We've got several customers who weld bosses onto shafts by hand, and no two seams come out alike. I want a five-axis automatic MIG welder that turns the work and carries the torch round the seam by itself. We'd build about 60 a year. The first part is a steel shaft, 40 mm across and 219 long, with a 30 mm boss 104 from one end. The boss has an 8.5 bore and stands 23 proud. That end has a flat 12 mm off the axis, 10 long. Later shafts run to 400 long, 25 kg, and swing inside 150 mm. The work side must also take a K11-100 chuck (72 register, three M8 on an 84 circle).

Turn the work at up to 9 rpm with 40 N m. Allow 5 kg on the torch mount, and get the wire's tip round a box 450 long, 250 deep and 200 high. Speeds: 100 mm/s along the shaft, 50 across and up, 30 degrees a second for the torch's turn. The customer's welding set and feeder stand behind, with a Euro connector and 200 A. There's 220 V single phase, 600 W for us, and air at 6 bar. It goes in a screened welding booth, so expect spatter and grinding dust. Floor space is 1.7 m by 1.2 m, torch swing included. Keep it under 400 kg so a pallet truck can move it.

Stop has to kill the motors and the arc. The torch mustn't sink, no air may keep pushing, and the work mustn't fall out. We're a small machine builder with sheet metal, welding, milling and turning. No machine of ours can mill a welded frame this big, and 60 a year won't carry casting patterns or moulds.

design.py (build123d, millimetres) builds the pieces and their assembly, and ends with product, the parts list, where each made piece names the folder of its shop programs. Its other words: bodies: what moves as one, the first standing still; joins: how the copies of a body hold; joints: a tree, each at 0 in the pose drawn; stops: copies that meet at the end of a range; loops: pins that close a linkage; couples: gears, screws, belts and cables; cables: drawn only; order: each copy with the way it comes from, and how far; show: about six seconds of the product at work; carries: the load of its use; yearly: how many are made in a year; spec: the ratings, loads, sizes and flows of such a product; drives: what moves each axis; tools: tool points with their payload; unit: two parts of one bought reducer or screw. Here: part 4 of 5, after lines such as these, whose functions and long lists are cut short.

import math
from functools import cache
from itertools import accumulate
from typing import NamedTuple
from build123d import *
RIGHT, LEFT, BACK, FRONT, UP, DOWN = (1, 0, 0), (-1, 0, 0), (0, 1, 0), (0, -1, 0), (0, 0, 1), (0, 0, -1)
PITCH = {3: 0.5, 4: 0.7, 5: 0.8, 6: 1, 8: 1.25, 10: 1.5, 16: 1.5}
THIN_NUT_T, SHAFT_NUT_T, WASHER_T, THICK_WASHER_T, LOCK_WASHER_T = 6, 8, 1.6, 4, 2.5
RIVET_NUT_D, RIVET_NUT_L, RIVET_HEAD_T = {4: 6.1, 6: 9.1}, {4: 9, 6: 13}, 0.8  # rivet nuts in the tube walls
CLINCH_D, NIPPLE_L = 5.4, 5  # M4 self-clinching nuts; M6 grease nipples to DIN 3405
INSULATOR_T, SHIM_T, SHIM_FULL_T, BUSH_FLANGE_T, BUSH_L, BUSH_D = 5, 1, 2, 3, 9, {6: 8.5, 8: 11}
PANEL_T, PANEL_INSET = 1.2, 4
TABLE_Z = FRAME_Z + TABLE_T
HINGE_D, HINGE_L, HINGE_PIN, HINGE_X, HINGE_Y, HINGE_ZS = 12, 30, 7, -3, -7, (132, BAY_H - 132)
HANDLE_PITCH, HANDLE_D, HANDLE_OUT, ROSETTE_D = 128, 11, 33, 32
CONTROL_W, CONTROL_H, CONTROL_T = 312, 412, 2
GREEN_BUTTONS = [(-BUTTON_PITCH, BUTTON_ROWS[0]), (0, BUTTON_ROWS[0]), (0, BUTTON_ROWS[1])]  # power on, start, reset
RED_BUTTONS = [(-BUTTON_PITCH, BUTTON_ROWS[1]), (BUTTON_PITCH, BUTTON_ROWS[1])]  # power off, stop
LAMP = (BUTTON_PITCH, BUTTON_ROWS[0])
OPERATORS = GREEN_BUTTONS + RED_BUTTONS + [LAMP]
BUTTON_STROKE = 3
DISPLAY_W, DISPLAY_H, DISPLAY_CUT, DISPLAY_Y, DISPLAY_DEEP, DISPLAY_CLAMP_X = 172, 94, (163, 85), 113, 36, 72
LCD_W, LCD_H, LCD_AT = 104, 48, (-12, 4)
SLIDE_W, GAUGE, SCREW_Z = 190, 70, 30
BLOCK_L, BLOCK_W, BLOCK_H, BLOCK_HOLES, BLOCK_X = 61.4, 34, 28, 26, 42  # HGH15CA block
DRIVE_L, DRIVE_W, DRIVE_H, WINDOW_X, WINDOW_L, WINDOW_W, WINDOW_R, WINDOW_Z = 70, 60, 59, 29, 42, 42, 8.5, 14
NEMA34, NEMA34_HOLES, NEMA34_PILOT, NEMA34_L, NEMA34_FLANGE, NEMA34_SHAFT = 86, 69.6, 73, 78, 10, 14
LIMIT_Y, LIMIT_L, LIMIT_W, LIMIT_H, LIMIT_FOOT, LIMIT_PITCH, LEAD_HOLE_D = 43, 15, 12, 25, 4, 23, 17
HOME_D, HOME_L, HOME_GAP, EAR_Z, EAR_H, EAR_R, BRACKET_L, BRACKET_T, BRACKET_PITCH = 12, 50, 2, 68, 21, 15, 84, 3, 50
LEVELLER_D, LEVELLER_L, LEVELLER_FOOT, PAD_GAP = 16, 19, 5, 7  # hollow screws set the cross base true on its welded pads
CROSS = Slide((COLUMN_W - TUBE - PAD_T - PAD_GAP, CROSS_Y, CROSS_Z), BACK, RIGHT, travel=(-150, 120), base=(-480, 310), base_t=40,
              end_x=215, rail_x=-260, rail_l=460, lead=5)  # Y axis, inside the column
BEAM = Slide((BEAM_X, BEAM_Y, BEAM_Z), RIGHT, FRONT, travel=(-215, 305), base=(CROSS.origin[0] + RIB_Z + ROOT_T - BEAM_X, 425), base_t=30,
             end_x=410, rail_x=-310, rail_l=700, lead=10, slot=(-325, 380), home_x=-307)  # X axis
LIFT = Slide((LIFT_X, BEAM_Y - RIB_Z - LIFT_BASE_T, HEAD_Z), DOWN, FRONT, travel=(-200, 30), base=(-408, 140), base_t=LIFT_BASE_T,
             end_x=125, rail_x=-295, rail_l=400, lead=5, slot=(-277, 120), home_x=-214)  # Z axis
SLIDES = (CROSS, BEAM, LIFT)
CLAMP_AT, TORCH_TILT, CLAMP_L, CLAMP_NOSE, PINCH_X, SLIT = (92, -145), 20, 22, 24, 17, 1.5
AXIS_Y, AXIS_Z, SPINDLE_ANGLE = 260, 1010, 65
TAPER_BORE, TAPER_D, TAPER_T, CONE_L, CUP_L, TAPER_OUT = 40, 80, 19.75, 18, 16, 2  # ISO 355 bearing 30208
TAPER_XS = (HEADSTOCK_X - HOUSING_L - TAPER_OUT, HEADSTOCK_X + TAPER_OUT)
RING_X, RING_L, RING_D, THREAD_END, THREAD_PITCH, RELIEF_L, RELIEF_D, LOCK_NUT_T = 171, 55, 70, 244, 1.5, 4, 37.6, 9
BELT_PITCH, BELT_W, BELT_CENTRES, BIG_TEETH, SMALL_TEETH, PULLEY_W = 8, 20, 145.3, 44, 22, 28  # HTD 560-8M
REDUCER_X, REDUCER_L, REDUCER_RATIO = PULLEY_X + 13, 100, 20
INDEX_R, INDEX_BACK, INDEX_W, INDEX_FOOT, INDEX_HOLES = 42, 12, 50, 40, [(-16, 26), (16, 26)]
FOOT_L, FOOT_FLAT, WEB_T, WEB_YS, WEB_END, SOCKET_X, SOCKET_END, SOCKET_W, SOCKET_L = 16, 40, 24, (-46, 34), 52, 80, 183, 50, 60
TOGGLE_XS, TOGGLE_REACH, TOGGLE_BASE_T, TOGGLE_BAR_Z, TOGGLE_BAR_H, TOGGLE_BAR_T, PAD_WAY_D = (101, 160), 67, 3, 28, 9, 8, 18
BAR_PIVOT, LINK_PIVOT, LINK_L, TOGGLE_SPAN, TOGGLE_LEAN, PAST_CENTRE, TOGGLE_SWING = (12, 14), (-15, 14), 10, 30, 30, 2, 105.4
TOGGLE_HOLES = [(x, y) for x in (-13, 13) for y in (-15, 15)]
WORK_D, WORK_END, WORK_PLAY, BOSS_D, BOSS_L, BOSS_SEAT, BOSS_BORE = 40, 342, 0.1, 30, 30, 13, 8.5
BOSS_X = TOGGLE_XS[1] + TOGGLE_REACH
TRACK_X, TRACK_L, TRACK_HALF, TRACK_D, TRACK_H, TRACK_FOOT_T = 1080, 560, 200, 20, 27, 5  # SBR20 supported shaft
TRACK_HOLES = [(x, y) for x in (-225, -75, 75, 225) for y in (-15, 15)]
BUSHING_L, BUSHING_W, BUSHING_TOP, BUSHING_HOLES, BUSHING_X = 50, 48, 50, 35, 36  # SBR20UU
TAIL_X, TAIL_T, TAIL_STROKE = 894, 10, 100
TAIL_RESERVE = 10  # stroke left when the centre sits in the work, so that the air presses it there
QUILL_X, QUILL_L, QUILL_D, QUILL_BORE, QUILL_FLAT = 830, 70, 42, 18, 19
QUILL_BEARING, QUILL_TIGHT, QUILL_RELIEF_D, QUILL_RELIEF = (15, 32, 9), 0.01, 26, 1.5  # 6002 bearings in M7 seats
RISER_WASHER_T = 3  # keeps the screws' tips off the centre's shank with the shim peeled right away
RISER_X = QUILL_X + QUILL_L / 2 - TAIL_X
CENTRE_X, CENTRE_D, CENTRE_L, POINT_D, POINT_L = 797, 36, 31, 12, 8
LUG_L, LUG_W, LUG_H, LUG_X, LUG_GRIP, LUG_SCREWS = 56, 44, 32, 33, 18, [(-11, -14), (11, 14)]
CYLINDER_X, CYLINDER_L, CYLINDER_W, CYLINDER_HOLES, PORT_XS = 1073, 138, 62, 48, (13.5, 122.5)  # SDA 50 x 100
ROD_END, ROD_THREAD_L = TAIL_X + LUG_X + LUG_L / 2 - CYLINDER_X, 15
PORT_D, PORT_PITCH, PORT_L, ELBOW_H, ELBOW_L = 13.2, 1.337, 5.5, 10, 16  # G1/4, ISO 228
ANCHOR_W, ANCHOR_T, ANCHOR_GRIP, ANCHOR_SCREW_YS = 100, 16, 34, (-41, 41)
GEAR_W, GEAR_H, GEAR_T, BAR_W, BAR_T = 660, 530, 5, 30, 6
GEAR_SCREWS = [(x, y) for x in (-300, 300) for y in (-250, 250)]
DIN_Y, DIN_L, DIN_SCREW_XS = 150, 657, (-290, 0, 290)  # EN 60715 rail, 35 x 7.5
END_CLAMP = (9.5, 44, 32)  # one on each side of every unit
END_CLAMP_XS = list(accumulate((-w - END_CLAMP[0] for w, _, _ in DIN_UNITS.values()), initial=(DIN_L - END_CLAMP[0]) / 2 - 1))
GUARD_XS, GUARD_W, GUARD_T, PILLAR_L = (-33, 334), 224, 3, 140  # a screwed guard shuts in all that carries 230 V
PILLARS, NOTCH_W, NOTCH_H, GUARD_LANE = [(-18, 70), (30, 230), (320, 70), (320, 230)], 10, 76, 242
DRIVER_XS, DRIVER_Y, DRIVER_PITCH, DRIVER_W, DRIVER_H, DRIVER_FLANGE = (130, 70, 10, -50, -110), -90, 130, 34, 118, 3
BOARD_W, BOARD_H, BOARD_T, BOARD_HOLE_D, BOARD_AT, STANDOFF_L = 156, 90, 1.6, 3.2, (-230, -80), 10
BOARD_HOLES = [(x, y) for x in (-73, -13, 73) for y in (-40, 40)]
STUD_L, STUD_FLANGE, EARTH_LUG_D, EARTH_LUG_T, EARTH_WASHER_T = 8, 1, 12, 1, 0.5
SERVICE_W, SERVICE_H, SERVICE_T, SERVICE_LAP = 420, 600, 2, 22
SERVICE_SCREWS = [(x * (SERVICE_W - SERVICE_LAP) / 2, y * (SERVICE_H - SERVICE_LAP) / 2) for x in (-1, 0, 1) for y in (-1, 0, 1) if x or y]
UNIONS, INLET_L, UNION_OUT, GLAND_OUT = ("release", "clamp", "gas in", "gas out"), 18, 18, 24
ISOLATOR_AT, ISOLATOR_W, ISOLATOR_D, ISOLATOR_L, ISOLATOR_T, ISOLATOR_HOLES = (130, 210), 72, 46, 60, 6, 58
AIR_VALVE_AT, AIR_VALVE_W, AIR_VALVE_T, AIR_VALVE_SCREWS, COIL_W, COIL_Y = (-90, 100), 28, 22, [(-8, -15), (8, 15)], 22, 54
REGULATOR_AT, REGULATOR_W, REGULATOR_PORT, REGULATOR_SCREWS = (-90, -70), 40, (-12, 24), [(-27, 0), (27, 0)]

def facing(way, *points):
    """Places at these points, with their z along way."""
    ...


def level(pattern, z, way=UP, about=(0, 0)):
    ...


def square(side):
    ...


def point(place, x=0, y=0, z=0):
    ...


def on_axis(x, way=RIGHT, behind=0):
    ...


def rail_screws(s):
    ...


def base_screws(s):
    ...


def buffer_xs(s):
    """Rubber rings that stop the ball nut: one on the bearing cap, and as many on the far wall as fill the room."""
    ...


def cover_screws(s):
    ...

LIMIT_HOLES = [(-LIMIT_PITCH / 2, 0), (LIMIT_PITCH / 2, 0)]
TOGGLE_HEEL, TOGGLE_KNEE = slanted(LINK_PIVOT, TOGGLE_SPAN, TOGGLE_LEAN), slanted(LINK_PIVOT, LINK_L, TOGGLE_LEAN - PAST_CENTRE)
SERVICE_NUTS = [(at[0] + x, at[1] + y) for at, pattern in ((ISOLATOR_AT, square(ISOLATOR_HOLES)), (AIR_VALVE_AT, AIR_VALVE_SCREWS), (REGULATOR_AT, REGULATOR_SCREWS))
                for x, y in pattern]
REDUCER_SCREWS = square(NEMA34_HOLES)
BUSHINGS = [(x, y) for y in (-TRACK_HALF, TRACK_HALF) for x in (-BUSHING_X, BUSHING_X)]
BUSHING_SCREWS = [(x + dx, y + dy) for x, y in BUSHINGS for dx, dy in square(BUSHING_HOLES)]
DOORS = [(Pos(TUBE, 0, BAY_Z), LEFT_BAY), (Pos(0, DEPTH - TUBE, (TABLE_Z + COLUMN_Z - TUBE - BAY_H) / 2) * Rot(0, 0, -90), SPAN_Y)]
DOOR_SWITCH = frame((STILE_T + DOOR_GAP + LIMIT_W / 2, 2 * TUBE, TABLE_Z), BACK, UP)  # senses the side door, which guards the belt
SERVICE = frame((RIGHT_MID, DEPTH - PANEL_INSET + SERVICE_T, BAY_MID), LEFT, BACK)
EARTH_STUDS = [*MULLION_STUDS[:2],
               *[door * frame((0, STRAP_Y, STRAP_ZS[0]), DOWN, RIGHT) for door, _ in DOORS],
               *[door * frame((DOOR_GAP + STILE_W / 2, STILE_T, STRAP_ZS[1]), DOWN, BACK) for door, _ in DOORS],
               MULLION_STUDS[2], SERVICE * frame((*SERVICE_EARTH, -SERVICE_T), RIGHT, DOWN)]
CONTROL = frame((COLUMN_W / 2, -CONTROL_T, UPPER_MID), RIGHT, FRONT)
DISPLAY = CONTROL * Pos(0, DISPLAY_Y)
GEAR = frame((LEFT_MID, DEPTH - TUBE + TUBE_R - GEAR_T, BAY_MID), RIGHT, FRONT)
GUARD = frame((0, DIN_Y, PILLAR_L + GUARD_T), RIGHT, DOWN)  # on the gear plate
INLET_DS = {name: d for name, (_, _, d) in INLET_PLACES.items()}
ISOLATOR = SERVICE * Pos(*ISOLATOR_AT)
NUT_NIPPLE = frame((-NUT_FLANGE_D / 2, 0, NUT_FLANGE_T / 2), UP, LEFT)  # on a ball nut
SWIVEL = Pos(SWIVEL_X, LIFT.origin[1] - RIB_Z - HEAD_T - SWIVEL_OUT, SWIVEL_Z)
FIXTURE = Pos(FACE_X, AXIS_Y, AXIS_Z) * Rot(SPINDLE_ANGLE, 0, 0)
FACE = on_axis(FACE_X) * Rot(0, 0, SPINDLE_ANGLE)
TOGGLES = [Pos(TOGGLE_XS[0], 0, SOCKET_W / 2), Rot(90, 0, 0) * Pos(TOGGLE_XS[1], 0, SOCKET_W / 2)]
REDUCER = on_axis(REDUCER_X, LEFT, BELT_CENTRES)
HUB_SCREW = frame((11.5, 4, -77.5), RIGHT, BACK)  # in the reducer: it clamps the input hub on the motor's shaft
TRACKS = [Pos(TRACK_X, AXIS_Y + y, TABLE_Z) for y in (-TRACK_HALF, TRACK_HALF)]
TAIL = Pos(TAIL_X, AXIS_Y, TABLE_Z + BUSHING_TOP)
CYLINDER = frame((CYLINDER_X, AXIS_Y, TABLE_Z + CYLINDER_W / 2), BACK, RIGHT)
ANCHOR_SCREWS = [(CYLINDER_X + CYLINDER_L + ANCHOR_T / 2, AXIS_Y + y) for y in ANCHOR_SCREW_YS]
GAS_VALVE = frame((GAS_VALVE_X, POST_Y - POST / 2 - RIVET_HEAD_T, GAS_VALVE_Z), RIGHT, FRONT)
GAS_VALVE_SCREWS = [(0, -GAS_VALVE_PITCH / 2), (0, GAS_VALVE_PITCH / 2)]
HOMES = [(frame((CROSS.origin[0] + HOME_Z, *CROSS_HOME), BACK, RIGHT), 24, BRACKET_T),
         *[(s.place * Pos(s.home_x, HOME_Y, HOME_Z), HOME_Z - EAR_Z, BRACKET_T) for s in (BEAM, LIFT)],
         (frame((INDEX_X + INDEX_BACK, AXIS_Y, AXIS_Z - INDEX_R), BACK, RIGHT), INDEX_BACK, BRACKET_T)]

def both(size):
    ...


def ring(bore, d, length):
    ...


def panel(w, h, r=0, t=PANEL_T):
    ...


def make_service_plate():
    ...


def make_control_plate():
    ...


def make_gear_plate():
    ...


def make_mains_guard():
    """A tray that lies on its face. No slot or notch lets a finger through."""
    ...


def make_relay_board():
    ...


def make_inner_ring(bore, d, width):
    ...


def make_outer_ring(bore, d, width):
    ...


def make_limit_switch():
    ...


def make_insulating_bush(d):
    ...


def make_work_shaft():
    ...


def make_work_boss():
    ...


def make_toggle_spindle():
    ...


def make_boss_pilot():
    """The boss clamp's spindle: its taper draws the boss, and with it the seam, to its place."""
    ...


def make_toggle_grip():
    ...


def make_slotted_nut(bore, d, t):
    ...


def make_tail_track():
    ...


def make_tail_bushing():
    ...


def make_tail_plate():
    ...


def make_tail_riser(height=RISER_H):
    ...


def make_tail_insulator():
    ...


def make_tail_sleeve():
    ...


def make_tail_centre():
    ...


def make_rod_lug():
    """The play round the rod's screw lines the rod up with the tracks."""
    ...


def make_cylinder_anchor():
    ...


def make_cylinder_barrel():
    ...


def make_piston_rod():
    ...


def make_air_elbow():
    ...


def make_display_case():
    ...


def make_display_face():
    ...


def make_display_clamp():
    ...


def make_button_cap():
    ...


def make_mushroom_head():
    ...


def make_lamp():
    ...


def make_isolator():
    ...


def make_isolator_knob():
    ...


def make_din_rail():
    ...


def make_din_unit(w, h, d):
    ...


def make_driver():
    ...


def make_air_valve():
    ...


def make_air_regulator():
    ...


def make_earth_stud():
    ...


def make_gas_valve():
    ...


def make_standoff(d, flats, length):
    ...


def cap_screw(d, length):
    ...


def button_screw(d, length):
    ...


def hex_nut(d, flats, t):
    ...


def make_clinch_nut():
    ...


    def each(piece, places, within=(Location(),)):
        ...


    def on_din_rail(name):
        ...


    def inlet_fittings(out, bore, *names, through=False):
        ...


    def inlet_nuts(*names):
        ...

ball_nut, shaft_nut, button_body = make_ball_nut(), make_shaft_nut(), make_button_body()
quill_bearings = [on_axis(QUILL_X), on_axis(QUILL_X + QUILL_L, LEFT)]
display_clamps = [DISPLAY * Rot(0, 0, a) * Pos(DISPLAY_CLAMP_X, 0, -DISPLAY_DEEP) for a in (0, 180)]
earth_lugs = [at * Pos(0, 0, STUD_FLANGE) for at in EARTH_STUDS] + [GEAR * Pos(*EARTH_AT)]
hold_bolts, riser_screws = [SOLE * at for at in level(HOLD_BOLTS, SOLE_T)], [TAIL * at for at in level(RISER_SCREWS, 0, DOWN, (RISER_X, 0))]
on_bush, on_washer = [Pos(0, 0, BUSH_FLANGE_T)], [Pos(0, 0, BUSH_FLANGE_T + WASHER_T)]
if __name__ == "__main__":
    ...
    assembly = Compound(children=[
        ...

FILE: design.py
        *each(make_toggle_grip(), TOGGLES, [FIXTURE]),  # Toggle grip
        FIXTURE * TOGGLES[0] * Pos(TOGGLE_REACH, 0, (WORK_D - SOCKET_W) / 2) * make_toggle_spindle(),  # Toggle spindle-1
        FIXTURE * TOGGLES[1] * Pos(TOGGLE_REACH, 0, BOSS_SEAT + BOSS_L - SOCKET_W / 2) * make_boss_pilot(),  # Boss pilot-1
        *each(hex_nut(6, 10, 3.2), [at * Pos(TOGGLE_REACH, 0, TOGGLE_BAR_Z + TOGGLE_BAR_H / 2) for at in TOGGLES], [FIXTURE]),  # Toggle nut
        *each(cap_screw(4, 8), level(TOGGLE_HOLES, TOGGLE_BASE_T), [FIXTURE * at for at in TOGGLES]),  # Toggle screw
        FACE * Pos(0, 0, WORK_END) * make_work_shaft(),  # Work shaft-1
        FIXTURE * facing(FRONT, (BOSS_X, -BOSS_SEAT, 0))[0] * make_work_boss(),  # Work boss-1

        *each(make_tail_track(), TRACKS),  # Tail track
        *each(button_screw(5, 10), level(TRACK_HOLES, TRACK_FOOT_T), TRACKS),  # Track screw
        *each(make_tail_bushing(), level(BUSHINGS, -BUSHING_TOP), [TAIL]),  # Tail bushing
        TAIL * make_tail_plate(),  # Tail plate-1
        *each(button_screw(6, 20), level(BUSHING_SCREWS, TAIL_T), [TAIL]),  # Bushing screw
        TAIL * Pos(RISER_X, 0, TAIL_T) * make_tail_insulator(),  # Tail insulator-1
        TAIL * Pos(RISER_X, 0, TAIL_T + INSULATOR_T) * make_tail_riser(SHIM_T),  # Tail shim-1
        TAIL * Pos(RISER_X, 0, TAIL_T + INSULATOR_T + SHIM_T) * make_tail_riser(),  # Tail riser-1
        *each(make_insulating_bush(6), riser_screws),  # Riser bush
        *each(ring(6.4, 17, RISER_WASHER_T), on_bush, riser_screws),  # Riser washer
        *each(cap_screw(6, 55), [Pos(0, 0, BUSH_FLANGE_T + RISER_WASHER_T)], riser_screws),  # Riser screw
        on_axis(QUILL_X) * make_tail_sleeve(),  # Tail sleeve-1
        *each(make_inner_ring(*QUILL_BEARING), quill_bearings),  # Tail bearing inner
        *each(make_outer_ring(*QUILL_BEARING), quill_bearings),  # Tail bearing outer
        on_axis(CENTRE_X) * make_tail_centre(),  # Tail centre-1
        on_axis(QUILL_X + QUILL_L) * shaft_nut,  # Centre nut-1
        TAIL * Pos(LUG_X, 0) * make_rod_lug(),  # Rod lug-1
        *each(cap_screw(6, 20), level(LUG_SCREWS, TAIL_T, about=(LUG_X, 0)), [TAIL]),  # Lug screw
        CYLINDER * facing(DOWN, (0, 0, ROD_END - LUG_GRIP))[0] * cap_screw(10, 30),  # Rod screw-1
        CYLINDER * make_cylinder_barrel(),  # Air cylinder-1
        CYLINDER * make_piston_rod(),  # Piston rod-1
        *each(make_air_elbow(), [Pos(CYLINDER_X + x, AXIS_Y, TABLE_Z + CYLINDER_W) for x in PORT_XS]),  # Air elbow
        CYLINDER * Pos(0, 0, CYLINDER_L) * make_cylinder_anchor(),  # Cylinder anchor-1
        *each(cap_screw(8, 30), level(square(CYLINDER_HOLES), CYLINDER_L + ANCHOR_T), [CYLINDER]),  # Cylinder screw
        *each(cap_screw(6, 40), level(ANCHOR_SCREWS, TABLE_Z + ANCHOR_GRIP)),  # Anchor screw

        CONTROL * Pos(0, 0, -CONTROL_T) * make_control_plate(),  # Control plate-1
        DISPLAY * make_display_case(),  # Display-1
        DISPLAY * Pos(0, 0, 4) * make_display_face(),  # Display face-1
        DISPLAY * Pos(*LCD_AT, 4) * panel(LCD_W, LCD_H, t=0.8),  # Display glass-1
        *each(make_display_clamp(), display_clamps),  # Display clamp
        *each(cap_screw(4, 10), facing(DOWN, (0, 0, -2)), display_clamps),  # Display screw
        *each(button_body, level(GREEN_BUTTONS, 0), [CONTROL]),  # Push button
        *each(make_button_cap(), level(GREEN_BUTTONS, 0), [CONTROL]),  # Button cap
        *each(button_body, level(RED_BUTTONS, 0), [CONTROL]),  # Stop button
        *each(make_mushroom_head(), level(RED_BUTTONS, 0), [CONTROL]),  # Mushroom head
        CONTROL * Pos(*LAMP) * make_lamp(),  # Alarm lamp-1
        *each(make_slotted_nut(22, 29, 6), level(OPERATORS, -CONTROL_T, DOWN), [CONTROL]),  # Ring nut
        SERVICE * Pos(0, 0, -SERVICE_T) * make_service_plate(),  # Service plate-1
        *each(make_clinch_nut(), level(SERVICE_SCREWS, -SERVICE_T - PANEL_T, DOWN) + level(SERVICE_NUTS, -SERVICE_T, DOWN), [SERVICE]),  # Clinch nut
        *each(button_screw(4, 8), level(SERVICE_SCREWS, 0), [SERVICE]),  # Service screw
        *inlet_fittings(GLAND_OUT, 9.2, "mains", through=True),  # Mains gland
        *inlet_fittings(GLAND_OUT, 9.2, "valve", through=True),  # Valve gland
        *inlet_fittings(14, 12, "trigger"),  # Trigger socket
        *inlet_fittings(UNION_OUT, 6.2, *UNIONS, through=True),  # Hose union
        *inlet_fittings(12, 13, "return"),  # Return socket
        *inlet_nuts("mains", "valve"),  # Gland nut
        *inlet_nuts("trigger"),  # Socket nut
        *inlet_nuts(*UNIONS),  # Union nut
        *inlet_nuts("return"),  # Return nut
        ISOLATOR * make_isolator(),  # Isolator-1
        ISOLATOR * make_isolator_knob(),  # Isolator knob-1
        *each(button_screw(4, 12), level(square(ISOLATOR_HOLES), ISOLATOR_T), [ISOLATOR]),  # Isolator screw
        SERVICE * Pos(*AIR_VALVE_AT) * make_air_valve(),  # Air valve-1
        *each(cap_screw(4, 30), level(AIR_VALVE_SCREWS, AIR_VALVE_T, about=AIR_VALVE_AT), [SERVICE]),  # Air valve screw
        SERVICE * Pos(*REGULATOR_AT) * make_air_regulator(),  # Air regulator-1
        *each(button_screw(4, 8), level(REGULATOR_SCREWS, 2, about=REGULATOR_AT), [SERVICE]),  # Regulator screw
        GEAR * Pos(0, 0, -GEAR_T) * make_gear_plate(),  # Gear plate-1
        *each(cap_screw(6, 12), level(GEAR_SCREWS, 0), [GEAR]),  # Plate screw
        GEAR * Pos(0, DIN_Y) * make_din_rail(),  # DIN rail-1
        *each(button_screw(4, 6), level([(x, DIN_Y) for x in DIN_SCREW_XS], 1), [GEAR]),  # DIN screw
        on_din_rail("breaker"),  # Breaker-1
        on_din_rail("filter"),  # Mains filter-1
        on_din_rail("contactor"),  # Contactor-1
        on_din_rail("second contactor"),  # Contactor-2
        on_din_rail("motor supply"),  # Motor supply-1
        on_din_rail("logic supply"),  # Logic supply-1
        on_din_rail("safety relay"),  # Safety relay-1
        on_din_rail("controller"),  # Controller-1
        on_din_rail("terminals"),  # Terminal row-1
        *each(make_din_unit(*END_CLAMP), [Pos(x, DIN_Y) for x in END_CLAMP_XS], [GEAR]),  # End clamp
        *each(make_driver(), [Pos(x, DRIVER_Y) for x in DRIVER_XS], [GEAR]),  # Stepper driver
        *each(button_screw(4, 8), level([(x, DRIVER_Y + y) for x in DRIVER_XS for y in both(DRIVER_PITCH)], DRIVER_FLANGE), [GEAR]),  # Driver screw
        *each(make_standoff(3, 5.5, STANDOFF_L), level(BOARD_HOLES, 0, about=BOARD_AT), [GEAR]),  # Standoff
        GEAR * Pos(*BOARD_AT, STANDOFF_L) * make_relay_board(),  # Relay board-1
        *each(cap_screw(3, 6), level(BOARD_HOLES, STANDOFF_L + BOARD_T, about=BOARD_AT), [GEAR]),  # Board screw
        *each(make_standoff(5, 8, PILLAR_L), level(PILLARS, 0), [GEAR]),  # Guard pillar
        GEAR * GUARD * make_mains_guard(),  # Mains guard-1
        *each(button_screw(5, 10), level(PILLARS, PILLAR_L + GUARD_T), [GEAR]),  # Guard screw
        *each(make_earth_stud(), EARTH_STUDS),  # Earth stud
        *each(ring(4.3, EARTH_LUG_D, EARTH_LUG_T), earth_lugs),  # Earth lug
        *each(ring(4.3, 8, EARTH_WASHER_T), [Pos(0, 0, EARTH_LUG_T)], earth_lugs),  # Earth washer
        *each(hex_nut(4, 7, 3.2), [Pos(0, 0, EARTH_LUG_T + EARTH_WASHER_T)], earth_lugs[:-1]),  # Earth nut
        earth_lugs[-1] * Pos(0, 0, EARTH_LUG_T + EARTH_WASHER_T) * cap_screw(4, 8),  # Earth screw-1
        GAS_VALVE * make_gas_valve(),  # Gas valve-1
        *each(button_screw(4, 10), level(GAS_VALVE_SCREWS, 2), [GAS_VALVE]),  # Gas valve screw
        DOOR_SWITCH * make_limit_switch(),  # Door switch-1
        *each(cap_screw(3, 8), level(LIMIT_HOLES, LIMIT_FOOT), [DOOR_SWITCH]),  # Door switch screw
    ])


# ================================================================ The product
RED, CREAM, ANODISED, BLACKENED, ZINC = "#c8281c paint", "#d6d6c8 paint", "aluminium", "blackened steel", "zinc steel"
S235, DC01, C45, AL6061, AL5052 = "mild steel S235", "steel DC01", "steel C45", "aluminium 6061-T6", "aluminium 5052-H32"
SLIDE_NAMES = ("Cross", "Beam", "Lift")
SLIDE_BODIES = ("frame", "beam", "lift", "head")  # each slide stands on one and moves the next
SLIDE_JOINTS = ("Y", "X", "Z")
DIN_COPIES = ["Breaker-1", "Mains filter-1", "Contactor-1", "Contactor-2", "Motor supply-1", "Logic supply-1", "Safety relay-1", "Controller-1", "Terminal row-1"]


def made(material, finish, *names, **words):
    return {name: {"folder": name.lower().replace(" ", "_"), "material": material, "finish": finish, **words} for name in names}


def standard(size, *names, **words):
    return {name: {"bought": size, **words} for name in names}


def bought(what, finish, grams, threads=(), **words):
    return {"bought": what, "finish": finish, "grams": grams, **({"threads": list(threads)} if threads else {}), **words}


def threads(d, pattern, z0, z1, male=False, pitch=None):
    return [{"male": male, "d": d, "pitch": pitch or PITCH[d], "from": [x, y, z0], "to": [x, y, z1]} for x, y in pattern]


def thread_at(place, d, depth):
    return [{"male": False, "d": d, "pitch": PITCH[d], "from": point(place), "to": point(place, z=-depth)}]


def fitting(name, nut, what, finish, grams, d, pitch):
    """A panel fitting and its nut."""
    return {name: bought(what, finish, grams, threads(d, CENTRE, 0, -INLET_L, True, pitch)),
            nut: bought(f"panel nut M{d} x {pitch}", finish, round(d / 4), threads(d, CENTRE, 0, THIN_NUT_T, pitch=pitch))}


def copies(name, last, first=1):
    return [f"{name}-{k}" for k in range(first, last + 1)]


def one(*names):
    return [f"{name}-1" for name in names]


PER_SLIDE = {"Guide block": 4, "Block screw": 16, "Rib dowel": 2, "Flange screw": 4, "Deck screw": 4, "Base dowel": 2, "Cap screw": 4, "Motor screw": 4,
             "Limit switch": 2, "Switch screw": 4, "Junction screw": 2}


def share(k, *names):
    """The copies of shared pieces that belong to slide k."""
    found = []
    for name in names:
        counts = [{"Rail screw": len(rail_screws(s)), "Base screw": len(base_screws(s)), "Buffer": len(buffer_xs(s)), **PER_SLIDE}.get(name, 1) for s in SLIDES]
        found += copies(name, sum(counts[:k + 1]), sum(counts[:k]) + 1)
    return found


def way(place, x=0, y=0, z=0):
    return tuple(round(v, 6) for v in (place * Pos(x, y, z)).position - place.position)


CENTRE = [(0, 0)]
STEPPER_57 = "closed-loop stepper motor NEMA 23, 2 N m, 48 V 4 A, with encoder"
STEPPER_86 = "closed-loop stepper motor NEMA 34, 4.5 N m, 48 V 4.2 A, with built-in encoder"
PLANETARY, TORCH_UNIT, TOGGLE = "planetary reducer NEMA 34, 20:1, 80 N m", "MIG torch 24KD, 250 A, with lead", "horizontal toggle clamp, 900 N"
AIR_CYLINDER, TEXT_DISPLAY = "compact air cylinder SDA 50 x 100 with extended rod, 6 bar", "text display OP320, 24 V 4 W"
PROXIMITY = "all-metal inductive proximity switch M12, 24 V, range 8"
MAIN_SWITCH = "two-pole main switch 230 V 16 A, for a padlock, with shrouded terminals"
ANGULAR, TAPER = "angular-contact ball bearing pair 7001 DB, 12 x 28 x 16", "taper roller bearing 30208, 40 x 80 x 19.75"
PUSH_BUTTON, STOP_BUTTON = "push button switch 22 mm, 24 V 3 A", "latching mushroom stop switch 22 mm, two break contacts, 24 V 3 A"

pieces = {
    **made(S235, RED, "Tall post", "Leg", "Column post", "Foot plate", "Long rail", "Mullion", "Cross rail", "Column rail", "Hatch rail", "Slide pad",
           "Gear bar", "Door stop"),
    **made(DC01, RED, "Roof", "Control plate", "Switch tab"),
    **made(S235, CREAM, "Table", "Lead post", "Lead guide", "Post strip", "Post brace", "Headstock bed", "Headstock plate", "Hinge stile", "Handle stile",
           "Front door rail", "Side door rail"),
    **made(DC01, CREAM, "Wide panel", "Narrow panel", "Inlet panel", "End panel", "Column panel", "Spindle wall", "Slotted wall", "Hatch", "Front door panel",
           "Side door panel", "Service plate"),
    **made(AL6061, ANODISED, "Cross base", "Beam base", "Lift base", "Carriage", "Nut housing", "Drive housing", "Bearing wall", "Root wall", "Top wall",
           "Head plate", "Shelf", "Root block"),
    **made(AL5052, ANODISED, "Beam cover", "Lift cover", "Switch bracket", "Index bracket"),
    **made(S235, ZINC, "Bearing cap", "Root plate", "Drive mount", "Tail riser"),
    **made(S235, "nickel", "Torch arm"),
    **made(S235, BLACKENED, "Spindle housing", "Headstock sole", "Fixture foot", "Fixture body", "Tail plate", "Rod lug", "Cylinder anchor"),
    **made(C45, BLACKENED, "Tail sleeve", "Bearing spacer", "Boss pilot"),
    **made(C45, "steel", "Spindle", "Seal sleeve", "Faceplate", "Tail centre"),
    **made("copper", "copper", "Return ring"),
    **made("phenolic laminate", "#8a5a22 plastic", "Brush pad", "Insulating sleeve", "Headstock insulator"),
    **made("phenolic laminate", "black plastic", "Tail insulator"),
    **made("PC", "clear", "Mains guard"),
    **made("rubber NBR", "black rubber", "Buffer"),
    **made("spring steel", "steel", "Brush spring"),
    **made(AL5052, "aluminium", "Gear plate"),
    **made("FR4", "green plastic", "Relay board"),
    **standard("ISO4762 M3x6", "Board screw"),
    **standard("ISO4762 M3x8", "Door switch screw"),
    **standard("ISO4762 M3x10", "Switch screw"),
    **standard("ISO4762 M4x8", "Toggle screw", "Earth screw"),
    **standard("ISO4762 M4x8", "Cover screw", finish=BLACKENED),
    **standard("ISO4762 M4x10", "Junction screw", "Display screw", "Clip screw", "Head clip screw"),
    **standard("ISO4762 M4x12", "Cap screw", "Motor screw", "Holder screw"),
    **standard("ISO4762 M4x16", "Rail screw", finish=BLACKENED),
    **standard("ISO4762 M4x25", "Block screw"),
    **standard("ISO4762 M4x30", "Air valve screw"),
    **standard("ISO4762 M4x40", "Lead clamp screw"),
    **standard("ISO4762 M5x10", "Handle screw", "Index bracket screw"),
    **standard("ISO4762 M5x12", "Hub screw"),
    **standard("ISO4762 M5x16", "Deck screw", "Base screw", "Shelf screw"),
    **standard("ISO4762 M5x20", "Flange screw", "Motor bolt", "Pad screw"),
    **standard("ISO4762 M5x25", "Pinch screw"),
    **standard("ISO4762 M6x12", "Plate screw"),
    **standard("ISO4762 M6x12", "Post screw", finish=BLACKENED),
    **standard("ISO4762 M6x16", "Head bolt", "Mount screw", "Reducer screw", "Web screw", "Nose screw"),
    **standard("ISO4762 M6x20", "Lug screw", finish=BLACKENED),
    **standard("ISO4762 M6x20", "Root screw", "Lift bolt", "Housing screw", "Ring screw"),
    **standard("ISO4762 M6x25", "Beam bolt"),
    **standard("ISO4762 M6x30", "Index screw"),
    **standard("ISO4762 M6x40", "Anchor screw"),
    **standard("ISO4762 M6x55", "Riser screw"),
    **standard("ISO4762 M8x20", "Pulley screw"),
    **standard("ISO4762 M8x30", "Fixture bolt", "Cylinder screw"),
    **standard("ISO4762 M8x40", "Headstock bolt"),
    **standard("ISO4762 M8x45", "Cross bolt"),
    **standard("ISO4762 M10x30", "Rod screw"),
    **standard("ISO4762 M10x60", "Root bolt"),
    **standard("ISO7380 M4x6", "DIN screw"),
    **standard("ISO7380 M4x8", "Driver screw", "Regulator screw", "Service screw"),
    **standard("ISO7380 M4x10", "Hatch screw", "Gas valve screw"),
    **standard("ISO7380 M4x12", "Bracket screw", "Isolator screw"),
    **standard("ISO7380 M5x10", "Track screw", "Guard screw"),
    **standard("ISO7380 M6x20", "Bushing screw", finish=BLACKENED),
    **standard("ISO4026 M6x8", "Set screw"),
    **standard("ISO4032 M4", "Earth nut"),
    **standard("ISO4035 M12x1", "Switch nut"),
    **standard("ISO4035 M6", "Toggle nut", "Index nut"),
    **standard("CLINCH M4", "Clinch nut"),
    **standard("ISO7089 M6", "Mount washer"),
    **standard("ISO7089 M8", "Headstock washer"),
    **standard("ISO2338 4x24", "Hub pin"),
    **standard("ISO2338 6x16", "Rib dowel", "Base dowel", "Root dowel", "Sole dowel"),
    **standard("ISO2338 6x50", "Drive pin"),
    **standard("BEARING 6000", "End bearing inner", "End bearing outer"),
    **standard("BEARING 6002", "Tail bearing inner", "Tail bearing outer"),
    **standard("MAGNET 20x10", "Door magnet"),
    **{f"{n} guide rail": bought(f"linear guide rail HGR15 x {s.rail_l}", "steel", round(1.45 * s.rail_l)) for n, s in zip(SLIDE_NAMES, SLIDES)},
    **{f"{n} ball {part}": bought(f"ball screw SFU16{s.lead:02d} with nut, ends machined, {s.end_x - s.motor_x - 15:.0f} long", "steel", grams, cut)
       for n, s in zip(SLIDE_NAMES, SLIDES)
       for part, grams, cut in (("screw", round(1.35 * (s.end_x - s.motor_x)), threads(12, CENTRE, 40, 52, True, 1)),
                                ("nut", 190, thread_at(NUT_NIPPLE, 6, NIPPLE_L + 2)))},
    **{f"{n} {part}": bought(STEPPER_57, finish, grams) for n in SLIDE_NAMES[:2]
       for part, finish, grams in (("motor", "black paint", 900), ("rotor", "steel", 300))},
    "Lift motor": bought(STEPPER_57 + " and 24 V power-off brake", "black paint", 1300),
    "Lift rotor": bought(STEPPER_57 + " and 24 V power-off brake", "steel", 300),
    "Swivel motor": bought(STEPPER_86 + " and cross-drilled shaft", "#45474a paint", 1600),
    "Swivel rotor": bought(STEPPER_86 + " and cross-drilled shaft", "steel", 700),
    "Spindle motor": bought(STEPPER_86 + " and 24 V power-off brake of 2 N m", "#45474a paint", 2500),
    "Spindle rotor": bought(STEPPER_86 + " and 24 V power-off brake of 2 N m", "steel", 700),
    "Leveller": bought("hollow levelling screw M16 x 1.5 with ball-seat foot, for an M8 bolt", ZINC, 30,
                       threads(LEVELLER_D, CENTRE, LEVELLER_FOOT, LEVELLER_FOOT + LEVELLER_L, True)),
    "Grease nipple": bought("grease nipple M6, DIN 3405", ZINC, 2, threads(6, CENTRE, 0, -NIPPLE_L, True)),
    "Lead clamp": bought("half of a block clamp for 16 mm cable", "black plastic", 14),
    "Cable clip": bought("rubber-lined cable clip 14 x 12, DIN 3016", ZINC, 7),
    "Head clip": bought("rubber-lined cable clip 9 x 12, DIN 3016", ZINC, 5),
    "Guide block": bought("linear guide ball block HGH15CA", "steel", 180, threads(4, square(BLOCK_HOLES), BLOCK_H, BLOCK_H - 5)),
    "Fixed bearing inner": bought(ANGULAR, "steel", 14),
    "Fixed bearing outer": bought(ANGULAR, "steel", 30),
    **{name: bought("lock nut RN12, M12 x 1, with locking screw", BLACKENED, 14, threads(12, CENTRE, 0, SHAFT_NUT_T, pitch=1))
       for name in ("Bearing nut", "Centre nut")},
    "Coupling": bought("flexible clamp coupling 25 x 30, bores 8 and 10", "aluminium", 35),
    "Limit switch": bought("all-metal inductive block proximity switch, 24 V, range 5", "grey plastic", 15),
    "Door switch": bought("two-channel inductive guard interlock switch, 24 V 0.3 A, range 5", "yellow plastic", 15),
    "Home switch": bought(PROXIMITY, "nickel", 28, threads(HOME_D, CENTRE, -3, -HOME_L, True, 1)),
    "Sensing face": bought(PROXIMITY, "#e08a3c plastic", 1),
    "Junction box": bought("potted junction box with keyed plug sockets", "grey plastic", 220),
    "Swan neck": bought("swan neck 24KD with contact tip", "brass", 190, threads(12, CENTRE, 12, 24, True, 1)),
    "Gas nozzle": bought("push-on gas nozzle 24KD", "copper", 55),

    "Torch body": bought(TORCH_UNIT, "#1c56b0 plastic", 260, threads(12, CENTRE, 12, 28, pitch=1)),
    "Torch grip": bought(TORCH_UNIT, "black plastic", 70),
    "Torch trigger": bought(TORCH_UNIT, "#c8382e plastic", 6),
    "Torch boot": bought(TORCH_UNIT, "black plastic", 110),
    "Torch plug": bought("Euro plug of the torch's lead", "black plastic", 190),
    "Headstock shim": bought(f"laminated peel shim 160 x 32 x {SHIM_FULL_T}, peeled to fit", "steel", 39),
    "Headstock bush": bought("insulating flanged bush M8, glass-epoxy", "#b9b27a plastic", 2),
    "Riser bush": bought("insulating flanged bush M6, glass-epoxy", "#b9b27a plastic", 1.5),
    "Lip seal": bought("radial shaft seal 48 x 62 x 8, DIN 3760", "black rubber", 18, material="rubber NBR"),
    "Taper cup": bought(TAPER, "steel", 140),
    "Taper cone": bought(TAPER, "steel", 280),
    "Preload nut": bought("lock nut KM8, M40 x 1.5", "steel", 85, threads(TAPER_BORE, CENTRE, 0, LOCK_NUT_T, pitch=THREAD_PITCH)),
    "Key": bought("parallel key 10 x 8 x 36, DIN 6885", "steel", 21),
    "Spindle pulley": bought("timing pulley 44-8M-20, bore 35 with keyway", "aluminium", 680, threads(6, [(-INDEX_R, 0)], -PULLEY_W, 14 - PULLEY_W)
                             + [{"male": False, "d": 6, "pitch": 1, "from": [30, 0, -PULLEY_W - 6], "to": [21, 0, -PULLEY_W - 6]}]),
    "Motor pulley": bought("timing pulley 22-8M-20, bore 20 with keyway", "aluminium", 150),
    **{name: bought("hardened thick washer M8, DIN 6340", BLACKENED, 10) for name in ("Pulley washer", "Cross washer")},
    "Riser washer": bought("hardened thick washer M6, DIN 6340", BLACKENED, 4.5),
    "Lock washer": bought("wedge-locking washer pair M8, DIN 25201", ZINC, 1.5),
    "Belt": bought("high-torque timing belt HTD 560-8M-20 CXP", "black rubber", 65, material="rubber CR"),
    "Reducer case": bought(PLANETARY, "aluminium", 1800, threads(6, REDUCER_SCREWS, 0, -14) + threads(5, square(NEMA34_HOLES), -REDUCER_L, 14 - REDUCER_L)),
    "Reducer output": bought(PLANETARY, "steel", 580, threads(8, CENTRE, 40, 21)),
    "Reducer input": bought(PLANETARY, "steel", 270, [{"male": False, "d": 5, "pitch": PITCH[5], "from": point(HUB_SCREW, z=-4 - SLIT / 2),
        "to": point(HUB_SCREW, z=-16)}]),
    "Brush holder": bought("brush holder 25 x 32", ZINC, 170),
    "Brush": bought("copper-graphite brush 25 x 32, 200 A, with lead", "copper", 160),
    "Toggle base": bought(TOGGLE, ZINC, 70),
    "Toggle bar": bought(TOGGLE, ZINC, 45, threads(6, [(TOGGLE_REACH, 0)], *[TOGGLE_BAR_Z + z for z in both(TOGGLE_BAR_H)])),
    "Toggle link": bought(TOGGLE, ZINC, 5),
    "Toggle handle": bought(TOGGLE, ZINC, 28),
    "Toggle grip": bought(TOGGLE, "#c0201c plastic", 6),
    "Toggle spindle": bought(TOGGLE, ZINC, 11, threads(6, CENTRE, 5, 42, True)),
    "Work shaft": bought("steel shaft 40 x 219, the customer's part", BLACKENED, 2100, material=S235, prop=True),
    "Work boss": bought("steel boss 30 x 30, the customer's part", BLACKENED, 150, material=S235, prop=True),
    "Tail track": bought("supported linear guide shaft SBR20 x 560", "steel", 1900),
    "Tail bushing": bought("open linear ball bearing block SBR20UU", "aluminium", 200, threads(6, square(BUSHING_HOLES), BUSHING_TOP, BUSHING_TOP - 12)),
    "Tail shim": bought(f"laminated peel shim 40 x 30 x {SHIM_FULL_T}, peeled to fit", "steel", 9),
    "Air cylinder": bought(AIR_CYLINDER, "aluminium", 850, threads(8, square(CYLINDER_HOLES), CYLINDER_L, CYLINDER_L - 16) + [
        {"male": False, "d": PORT_D, "pitch": PORT_PITCH, "from": [0, CYLINDER_W / 2, z], "to": [0, CYLINDER_W / 2 - PORT_L, z]} for z in PORT_XS]),
    "Piston rod": bought(AIR_CYLINDER, "steel", 420, threads(10, CENTRE, ROD_END, ROD_END + ROD_THREAD_L)),
    "Air elbow": bought("push-in elbow G1/4 with inlet throttle, for 6 mm hose", "brass", 22, threads(PORT_D, CENTRE, 0, -5, True, PORT_PITCH)),
    "Rivet nut": bought("knurled rivet nut M4", ZINC, 1.5, threads(4, CENTRE, 0, -RIVET_NUT_L[4]), material=S235, set=True),
    "Post nut": bought("knurled rivet nut M6", ZINC, 4, threads(6, CENTRE, 0, -RIVET_NUT_L[6]), material=S235, set=True),
    "Hinge pin": bought("weld-on lift-off hinge 12 x 60, pin half", RED, 45, material=S235),
    "Hinge socket": bought("weld-on lift-off hinge 12 x 60, socket half", CREAM, 35, material=S235),
    "Bow handle": bought("bow handle with rosettes, 128 centres", "chrome", 140, threads(5, [(x, 0) for x in both(HANDLE_PITCH)], 0, 12)),
    "Table grommet": bought("grommet for a 32 hole in 6 plate", "black rubber", 5, material="rubber EPDM"),
    "Gas line grommet": bought("three-line sealing grommet for a 32 hole in 6 plate", "black rubber", 11, material="silicone"),
    "Air line grommet": bought("two-line sealing grommet for a 32 hole in 6 plate", "black rubber", 11, material="silicone"),
    "Guide grommet": bought("grommet for a 70 hole in 3 plate", "black rubber", 10, material="rubber EPDM"),
    "Harness grommet": bought("grommet for a 70 hole in 6 plate", "black rubber", 12, material="rubber EPDM"),
    "Harness sleeve": bought("rubber feed-through sleeve for a 19 hole", "black rubber", 5, material="rubber EPDM"),
    "Display": bought(TEXT_DISPLAY, "#c9c9c4 plastic", 380, threads(4, [(-DISPLAY_CLAMP_X, 0), (DISPLAY_CLAMP_X, 0)], -DISPLAY_DEEP, 10 - DISPLAY_DEEP)),
    "Display face": bought(TEXT_DISPLAY, "#666c72 plastic", 10),
    "Display glass": bought(TEXT_DISPLAY, "#a9bb98 plastic", 10),
    "Display clamp": bought("panel clamp for OP320", ZINC, 25),
    "Push button": bought(PUSH_BUTTON, "chrome", 45, threads(22, CENTRE, 0, -18, True, 1)),
    "Button cap": bought(PUSH_BUTTON, "#23845a plastic", 3),
    "Stop button": bought(STOP_BUTTON, "chrome", 45, threads(22, CENTRE, 0, -18, True, 1)),
    "Mushroom head": bought(STOP_BUTTON, "#b01e1e plastic", 12),
    "Alarm lamp": bought("LED pilot lamp 22 mm, 24 V 0.5 W", "#b01e1e plastic", 20, threads(22, CENTRE, 0, -18, True, 1)),
    "Ring nut": bought("ring nut M22 x 1", "nickel", 10, threads(22, CENTRE, 0, 6, pitch=1)),
    **fitting("Mains gland", "Gland nut", "cable gland M20 x 1.5 with strain relief", "black plastic", 14, INLET_DS["mains"], 1.5),
    **fitting("Valve gland", "Gland nut", "cable gland M20 x 1.5 for two leads", "black plastic", 14, INLET_DS["valve"], 1.5),
    **fitting("Trigger socket", "Socket nut", "4-pin keyed panel socket GX16", "nickel", 20, INLET_DS["trigger"], 1),
    **fitting("Hose union", "Union nut", "bulkhead union for 6 mm hose", "brass", 35, INLET_DS["clamp"], 1),
    **fitting("Return socket", "Return nut", "insulated welding socket 35-50, 300 A", "black plastic", 80, INLET_DS["return"], 1.5),
    "Isolator": bought(MAIN_SWITCH, "yellow plastic", 150),
    "Isolator knob": bought(MAIN_SWITCH, "#b01e1e plastic", 25),
    "DIN rail": bought(f"DIN rail 35 x 7.5 x {DIN_L}", ZINC, 220),
    "Breaker": bought("two-pole circuit breaker 230 V 6 A, DIN clip", "white plastic", 220),
    "Mains filter": bought("mains filter 230 V 6 A, DIN clip", "aluminium", 260),
    "Contactor": bought("contactor 230 V 9 A with mirror contact, 24 V coil, DIN clip", "dark grey plastic", 380),
    "Motor supply": bought("power supply 230 V to 48 V 7.5 A, DIN clip", "aluminium", 1500),
    "Logic supply": bought("power supply 230 V to 24 V 5 A, DIN clip", "aluminium", 600),
    "Safety relay": bought("two-channel safety relay with monitored reset, 24 V 2 W, DIN clip", "yellow plastic", 190),
    "Controller": bought("five-axis programmable motion controller, 24 V 8 W, DIN clip", "light grey plastic", 520),
    "Terminal row": bought("row of plug-in terminals, 20 A, DIN clip", "grey plastic", 300),
    "End clamp": bought("DIN rail end clamp, a clip with a locking screw", "grey plastic", 10),
    "Stepper driver": bought("stepper driver 48 V 6 A with encoder input", "black paint", 290),
    **{name: bought(f"hexagon spacer M{d} x {length}, male and female", "brass", grams,
                    threads(d, CENTRE, 0, -GEAR_T, True) + threads(d, CENTRE, length, length - 2 * d - 1))
       for name, d, length, grams in (("Standoff", 3, STANDOFF_L, 2), ("Guard pillar", 5, PILLAR_L, 64))},
    "Air valve": bought("5/3 double-solenoid air valve, sprung to an exhausting centre, with silencers, 24 V 3 W", "aluminium", 300),
    "Air regulator": bought("air filter-regulator with shut-off, gauge and bracket, 0.5 to 8 bar", "dark grey paint", 260),
    "Gas valve": bought("solenoid gas valve, 24 V 5 W", "dark grey paint", 130),
    "Earth stud": bought("weld stud M4 x 8, ISO 13918", "copper", 1, threads(4, CENTRE, STUD_FLANGE, STUD_L, True), material=S235),
    "Earth lug": bought("earth ring terminal M4", "brass", 1),
    "Earth washer": bought("toothed lock washer M4, DIN 6798", ZINC, 0.2),
}

# ---- Bodies
slide_fixed = [one(f"{n} base", f"{n} motor") + copies(f"{n} guide rail", 2)
               + share(k, "Rail screw", "Drive housing", "Base dowel", "Base screw", "Fixed bearing outer", "Bearing cap", "Cap screw", "Motor screw", "Buffer",
                       "Bearing wall", "End bearing outer", "Limit switch", "Switch screw", "Junction box", "Junction screw")
               for k, n in enumerate(SLIDE_NAMES)]
slide_moving = [one(f"{n} ball nut") + share(k, "Grease nipple", "Guide block", "Carriage", "Block screw", "Rib dowel", "Nut housing", "Flange screw", "Deck screw")
                for k, n in enumerate(SLIDE_NAMES)]
slide_turning = [one(f"{n} ball screw", f"{n} rotor") + share(k, "Fixed bearing inner", "Bearing spacer", "Bearing nut", "Coupling", "End bearing inner")
                 for k, n in enumerate(SLIDE_NAMES)]
cover_copies = {1: copies("Cover screw", len(cover_screws(BEAM))), 2: copies("Cover screw", len(cover_screws(BEAM) + cover_screws(LIFT)), len(cover_screws(BEAM)) + 1)}
DOOR_NAMES = ("Front door", "Side door")
EARTHED = ("Mullion-2", "Mullion-2", "Tall post-1", "Tall post-2", "Hinge stile-1", "Hinge stile-2", "Mullion-2", "Service plate-1")
PANEL_NUTS = copies("Clinch nut", len(SERVICE_SCREWS))
PLATE_NUTS = copies("Clinch nut", len(SERVICE_SCREWS + SERVICE_NUTS), len(SERVICE_SCREWS) + 1)
CLAMPS = [("shaft clamp", "Toggle spindle-1"), ("boss clamp", "Boss pilot-1")]
EARTH_SET = ("Earth stud", "Earth lug", "Earth washer", "Earth nut")
BUTTONS = [("power on", "Push button-1", "Button cap-1"), ("start", "Push button-2", "Button cap-2"), ("reset", "Push button-3", "Button cap-3"),
           ("power off", "Stop button-1", "Mushroom head-1"), ("stop", "Stop button-2", "Mushroom head-2")]


def cover_set(k):
    return [f"{SLIDE_NAMES[k]} cover-1", *cover_copies[k], f"Switch bracket-{k}", *copies("Bracket screw", 2 * k, 2 * k - 1),
            f"Home switch-{k + 1}", f"Sensing face-{k + 1}", *copies("Switch nut", 2 * k + 2, 2 * k + 1)]


bodies = {
    "frame": [],
    "beam": slide_moving[0] + slide_fixed[1] + cover_set(1) + one("Root plate", "Root block", "Root wall", "Harness sleeve")
    + copies("Root screw", 8) + copies("Root bolt", 4) + copies("Root dowel", 2) + copies("Beam bolt", 4),
    "lift": slide_moving[1] + slide_fixed[2] + cover_set(2) + one("Top wall") + copies("Lift bolt", 4) + copies("Lead clamp", 2) + copies("Lead clamp screw", 2),
    "head": slide_moving[2] + one("Head plate", "Shelf", "Swivel motor") + copies("Head bolt", 4) + copies("Shelf screw", 3) + copies("Motor bolt", 4)
    + ["Limit switch-7"] + copies("Switch screw", 14, 13) + one("Head clip", "Head clip screw"),
    "torch": one("Swivel rotor", "Torch arm", "Set screw", "Hub pin", "Pinch screw", "Insulating sleeve", "Swan neck", "Gas nozzle",
                 "Torch body", "Torch grip", "Torch trigger", "Torch boot"),
    **{f"{joint} screw": turning for joint, turning in zip(SLIDE_JOINTS, slide_turning)},
    "spindle": one("Spindle", "Seal sleeve", "Return ring", "Ring screw", "Key", "Spindle pulley", "Index screw", "Faceplate", "Fixture foot", "Fixture body",
                   "Index nut", "Drive pin", "Work shaft", "Work boss")
    + ["Set screw-2"] + copies("Taper cone", 2) + copies("Preload nut", 2) + copies("Nose screw", 4) + copies("Fixture bolt", 3) + copies("Web screw", 3)
    + copies("Toggle base", 2) + copies("Toggle screw", 8),
    **{body: parts for k, (name, spindle) in enumerate(CLAMPS, 1)
       for body, parts in ((f"{name} bar", [f"Toggle bar-{k}", f"Toggle nut-{k}", spindle]), (f"{name} link", [f"Toggle link-{k}"]),
                           (name, [f"Toggle handle-{k}", f"Toggle grip-{k}"]))},
    "main switch": ["Isolator knob-1"],
    "pinion": one("Reducer output", "Motor pulley", "Pulley washer", "Lock washer", "Pulley screw"),
    "spindle rotor": one("Spindle rotor", "Reducer input", "Hub screw"),
    "tail": one("Tail plate", "Tail insulator", "Tail shim", "Tail riser", "Tail sleeve", "Rod lug", "Rod screw", "Piston rod") + copies("Tail bushing", 4)
    + copies("Bushing screw", 16) + copies("Riser bush", 2) + copies("Riser washer", 2) + copies("Riser screw", 2) + copies("Lug screw", 2)
    + copies("Tail bearing outer", 2),
    "centre": one("Tail centre", "Centre nut") + copies("Tail bearing inner", 2),
    **{name.lower(): [f"Hinge stile-{k}", f"Handle stile-{k}", *copies(f"{name} rail", 2), f"{name} panel-1", f"Bow handle-{k}",
                      *copies("Hinge socket", 2 * k, 2 * k - 1), *copies("Handle screw", 2 * k, 2 * k - 1), *[f"{part}-{k + 4}" for part in EARTH_SET]]
       for k, name in enumerate(DOOR_NAMES, 1)},
    **{name: [cap] for name, _, cap in BUTTONS},
}


# ---- Joins: the frame is MAG welded, its panels are stitch welded. Screws on what turns or slides go in with medium thread locker
def joined(how, first, *others):
    return [[first, other, how] for other in others]


joins = [
    *[j for k in (1, 2) for j in (
        *joined("weld", f"Tall post-{k}", f"Foot plate-{k}", f"Long rail-{k}", f"Long rail-{k + 2}", *copies("Cross rail", 3)),
        *joined("weld", f"Leg-{k}", f"Foot plate-{k + 2}", f"Long rail-{k}", f"Long rail-{k + 2}", "Cross rail-4", "Cross rail-5"),
        *joined("weld", f"Long rail-{k}", f"Mullion-{k}", "Cross rail-6", "Wide panel-1", "Narrow panel-1"),
        *joined("weld", f"Long rail-{k + 2}", f"Mullion-{k}", "Cross rail-7", "Cross rail-8", f"Column post-{k}", "Table-1"),
        *joined("weld", f"Column post-{k}", "Cross rail-9", "Cross rail-10", f"Slide pad-{k}", "Spindle wall-1", "Slotted wall-1"),
        *joined("weld", f"Column rail-{k}", "Tall post-1", "Column post-1", "Control plate-1"),
        *joined("weld", f"Hatch rail-{k}", "Tall post-2", "Column post-2"),
        *joined("weld", f"Gear bar-{k}", "Tall post-2", "Mullion-2"),
        *joined("weld", f"Column panel-{k}", f"Tall post-{k}", f"Column post-{k}"),
        *joined("weld", f"Tall post-{k}", "End panel-1", *copies("Hinge pin", 2 * k, 2 * k - 1)),
        *joined("weld", f"Leg-{k}", "End panel-2"),
        *joined("weld", f"Hinge stile-{k}", *copies(f"{DOOR_NAMES[k - 1]} rail", 2), f"{DOOR_NAMES[k - 1]} panel-1", *copies("Hinge socket", 2 * k, 2 * k - 1)),
        *joined("weld", f"Handle stile-{k}", *copies(f"{DOOR_NAMES[k - 1]} rail", 2), f"{DOOR_NAMES[k - 1]} panel-1"),
        *joined("glue", f"Door stop-{k}", f"Door magnet-{k}"),
        *joined("press", f"Taper cup-{k}", "Spindle housing-1"),
        *joined("press", f"Lip seal-{k}", f"Headstock plate-{k}"),  # its oversize rubber and its sprung lip are drawn as fitted
        *joined("stake", f"Post nut-{k}", f"Column post-{k}"),
        *joined("press", f"Tail bearing outer-{k}", "Tail sleeve-1"))],
    *joined("weld", "Table-1", "Headstock bed-1", "Lead post-1", "Post brace-1", "Cross rail-7", "Cross rail-8"),
    *joined("weld", "Lead post-1", "Lead guide-1", "Post strip-1", "Post brace-1"),
    *joined("weld", "Roof-1", "Cross rail-3", "Cross rail-10"),
    *joined("weld", "Cross rail-9", "Switch tab-1"),
    *joined("weld", "Wide panel-2", "Tall post-2", "Mullion-2"),
    *joined("weld", "Narrow panel-2", "Leg-1", "Mullion-1"),
    *joined("weld", "Inlet panel-1", "Leg-2", "Mullion-2"),
    *joined("weld", "Door stop-1", "Mullion-1"),
    *joined("weld", "Door stop-2", "Tall post-1"),
    *[[f"Earth stud-{k}", under, "weld"] for k, under in enumerate(EARTHED, 1)],
    *[[f"Rivet nut-{k}", wall, "stake"] for k, wall in enumerate(["Hatch rail-2", "Hatch rail-1"] * 2 + ["Lead post-1"] * 2, 1)],
    *[j for k, n in enumerate(SLIDE_NAMES) for j in (
        *joined("press", f"{n} base-1", *share(k, "Base dowel")),
        *joined("press", f"Carriage-{k + 1}", *share(k, "Rib dowel")),
        *joined("press", f"{n} ball screw-1", f"End bearing inner-{k + 1}"),
        *joined("clamp", f"Coupling-{k + 1}", f"{n} ball screw-1", f"{n} rotor-1"),
        *[[buffer, under, "glue"] for buffer, under in zip(share(k, "Buffer"), share(k, "Bearing cap", "Bearing wall") + share(k, "Buffer")[1:])])],
    *joined("press", "Beam base-1", *copies("Root dowel", 2)),
    *joined("press", "Headstock sole-1", *copies("Sole dowel", 4)),
    *joined("press", "Fixture body-1", "Drive pin-1"),
    *joined("press", "Torch arm-1", "Hub pin-1"),
    *[[nut, sheet, "press"] for sheet, nuts in (("Inlet panel-1", PANEL_NUTS), ("Service plate-1", PLATE_NUTS)) for nut in nuts],
    *joined("press", "Insulating sleeve-1", "Swan neck-1"),
    *joined("clamp", "Insulating sleeve-1", "Torch arm-1"),
    *joined("press", "Gas nozzle-1", "Swan neck-1"),  # it is pushed on by hand over a spring ring
    *joined("press", "Harness sleeve-1", "Root plate-1"),  # its oversize rubber is drawn as fitted
    *joined("press", "Table-1", "Gas line grommet-1", "Air line grommet-1"),  # their oversize rubber is drawn as fitted
    *joined("press", "Spindle-1", "Taper cone-2"),
    *joined("clamp", "Return ring-1", "Spindle-1"),
    *joined("clamp", "Reducer input-1", "Spindle rotor-1"),
    *joined("snap", "DIN rail-1", *DIN_COPIES),
    *joined("snap", "DIN rail-1", *copies("End clamp", len(END_CLAMP_XS))),  # each is then locked by its own screw
]


# ---- Joints
def joint(name, kind, on, moves, at, axis, **words):
    return {"name": name, "type": kind, "on": on, "moves": moves, "at": at, "axis": axis, **words}


def toggle_pin(k, pivot, hand=-1):
    at = FIXTURE * TOGGLES[k - 1]
    return {"at": point(at, pivot[0], 0, pivot[1]), "axis": way(at, y=hand)}


TORCH_UP = {"Z": 150}
joints = [
    joint("Y", "slide", "frame", "beam", CROSS.origin, BACK, range=CROSS.travel, after=TORCH_UP),
    joint("X", "slide", "beam", "lift", BEAM.origin, RIGHT, range=BEAM.travel, after=TORCH_UP),
    joint("Z", "slide", "lift", "head", LIFT.origin, UP, range=[-LIFT.travel[1], -LIFT.travel[0]]),
    joint("C", "hinge", "head", "torch", point(SWIVEL), UP, range=[-200, 20], after=TORCH_UP),
    joint("A", "hinge", "frame", "spindle", point(on_axis(TAPER_XS[1])), RIGHT, after=TORCH_UP),
    *[joint(f"{j} screw", "hinge", on, f"{j} screw", point(s.place, s.motor_x + DRIVE_L, 0, SCREW_Z), s.along)
      for j, on, s in zip(SLIDE_JOINTS, SLIDE_BODIES, SLIDES)],
    joint("pinion", "hinge", "frame", "pinion", point(REDUCER), RIGHT),
    joint("spindle rotor", "hinge", "frame", "spindle rotor", point(REDUCER, z=-REDUCER_L), RIGHT),
    joint("tail", "slide", "frame", "tail", point(TAIL), RIGHT, range=[-TAIL_RESERVE, TAIL_STROKE - TAIL_RESERVE]),  # the work stops it at 0
    joint("centre", "hinge", "tail", "centre", point(on_axis(QUILL_X)), RIGHT),
    *[j for k, (name, _) in enumerate(CLAMPS, 1) for j in (
        joint(f"{name} bar", "hinge", "spindle", f"{name} bar", **toggle_pin(k, BAR_PIVOT)),
        joint(f"{name} link", "hinge", "spindle", f"{name} link", **toggle_pin(k, LINK_PIVOT)),
        joint(name, "hinge", f"{name} bar", name, **toggle_pin(k, TOGGLE_HEEL, 1), range=[0, TOGGLE_SWING], after=TORCH_UP,
              holds_by=[f"Toggle base-{k}", f"Toggle handle-{k}"]))],
    joint("main switch", "hinge", "frame", "main switch", point(ISOLATOR), BACK, range=[0, 90], holds_by=one("Isolator", "Isolator knob")),
    *[joint(name.lower(), "hinge", "frame", name.lower(), point(door, HINGE_X, HINGE_Y, HINGE_ZS[0]), DOWN, range=[0, 195], lifts_off=True, holds_by="hand")
      for name, (door, _) in zip(DOOR_NAMES, DOORS)],
    *[joint(name, "slide", "frame", name, point(CONTROL, *xy), BACK, range=[0, BUTTON_STROKE], holds_by=[body, cap])
      for (name, body, cap), xy in zip(BUTTONS, OPERATORS)],
]


# ---- Order of assembly
def put(names, source=None, travel=60, **words):
    return {"put": [names] if isinstance(names, str) else names, **({"from": source, "travel": travel} if source else {}), **words}


def group(name, *steps):
    return {"group": name, "steps": list(steps)}


def side_frame(k, rails):
    """The front or the rear frame, welded flat in a jig."""
    return [put(f"Tall post-{k}"), put([f"Long rail-{k}", f"Long rail-{k + 2}", *copies(rails, 2)], RIGHT), put(f"Mullion-{k}", FRONT),
            put([f"Leg-{k}", f"Column post-{k}"], FRONT), put([f"Foot plate-{k}", f"Foot plate-{k + 2}"], DOWN), put(f"Slide pad-{k}", FRONT)]


def slide_steps(k):
    """All that goes on the base of slide k."""
    s, n = SLIDES[k], SLIDE_NAMES[k]
    ahead, behind, above, below = s.along, way(s.place, x=-1), s.out, way(s.place, z=-1)
    blocks, buffers, length = share(k, "Guide block"), share(k, "Buffer"), s.base[1] - s.base[0]
    return [
        put(copies(f"{n} guide rail", 2) + share(k, "Base dowel", "Limit switch"), above, 500), put(share(k, "Rail screw", "Switch screw"), above, 500),
        *[put(blocks[i::2], path=[way(s.place, x=s.rail_x + s.rail_l - x + BLOCK_L / 2 + 2), way(s.place, z=500)]) for i, x in enumerate((-BLOCK_X, BLOCK_X))],
        group(f"{n} fixed end", put(share(k, "Drive housing")), put(share(k, "Fixed bearing inner", "Fixed bearing outer"), ahead),
              put(share(k, "Bearing cap"), ahead), put(share(k, "Cap screw"), ahead), put(buffers[0], ahead)),
        group(f"{n} free end", put(share(k, "Bearing wall")), put(share(k, "End bearing inner", "End bearing outer"), behind),
              *[put(name, behind) for name in buffers[1:]]),
        group(f"{n} drive", put(one(f"{n} ball screw", f"{n} ball nut")), put(share(k, "Grease nipple"), way(s.place, y=-1)),
              put(share(k, "Nut housing"), behind, length), put(share(k, "Flange screw"), ahead, length),
              put(f"@{n} fixed end", behind, 100), put(share(k, "Bearing spacer"), behind, 80), put(share(k, "Bearing nut"), behind, 80),
              put(share(k, "Coupling"), behind), put(one(f"{n} motor", f"{n} rotor"), behind), put(share(k, "Motor screw"), behind, 160),
              put(f"@{n} free end", ahead)),
        put(f"@{n} drive", above, 500),
        *[[], [put("Root wall-1", behind)], [put("Top wall-1", above, 500)]][k],
        put(share(k, "Base screw"), below, 500),
    ]


def junction_steps(k):
    return [put(share(k, part), way(SLIDES[k].place, z=-1), 500) for part in ("Junction box", "Junction screw")]


def carriage_steps(k):
    name, above = f"{SLIDE_NAMES[k]} carriage", SLIDES[k].out
    return [group(name, put(share(k, "Carriage")), put(share(k, "Rib dowel"), above)),
            put(f"@{name}", above, 500), put(share(k, "Block screw", "Deck screw"), above, 500)]


def earth_steps(parts, *studs):
    """Each comes in along its stud, through the door that lies before it."""
    return [put(f"{part}-{k}", path=[way(EARTH_STUDS[k - 1], z=30), *EARTH_WAYS[k - 1]]) for k in studs for part in parts]


def home_steps(k, travel=120, onward=()):
    at = HOMES[k][0]
    return [group(f"home switch {k + 1}", put([f"Home switch-{k + 1}", f"Sensing face-{k + 1}"]), put(f"Switch nut-{2 * k + 1}", way(at, z=1))),
            put(f"@home switch {k + 1}", path=[way(at, z=120), *onward]), put(f"Switch nut-{2 * k + 2}", way(at, z=-1), travel)]


def cover_steps(k):
    s = SLIDES[k]
    return [put(f"{SLIDE_NAMES[k]} cover-1", s.out, 500),
            *[put(name, path=[way(s.place * at, z=20), way(s.place, z=500)]) for name, at in zip(cover_copies[k], cover_screws(s))],
            group(f"switch bracket {k}", put(f"Switch bracket-{k}"), *home_steps(k)),
            put(f"@switch bracket {k}", way(s.place, y=1), 700), put(copies("Bracket screw", 2 * k, 2 * k - 1), way(s.place, y=1), 700)]


def toggle_steps(k):
    (name, spindle), at = CLAMPS[k - 1], FIXTURE * TOGGLES[k - 1]
    out, unit = way(at, z=1), [f"Toggle {part}-{k}" for part in ("base", "bar", "link", "handle", "grip")]
    steps = [put(unit + [spindle])] if k == 1 else [put(unit), put(spindle, way(at, z=-1))]
    return [group(name, *steps, put(f"Toggle nut-{k}", out)), put(f"@{name}", out, 400), put(copies("Toggle screw", 4 * k, 4 * k - 3), out, 400)]
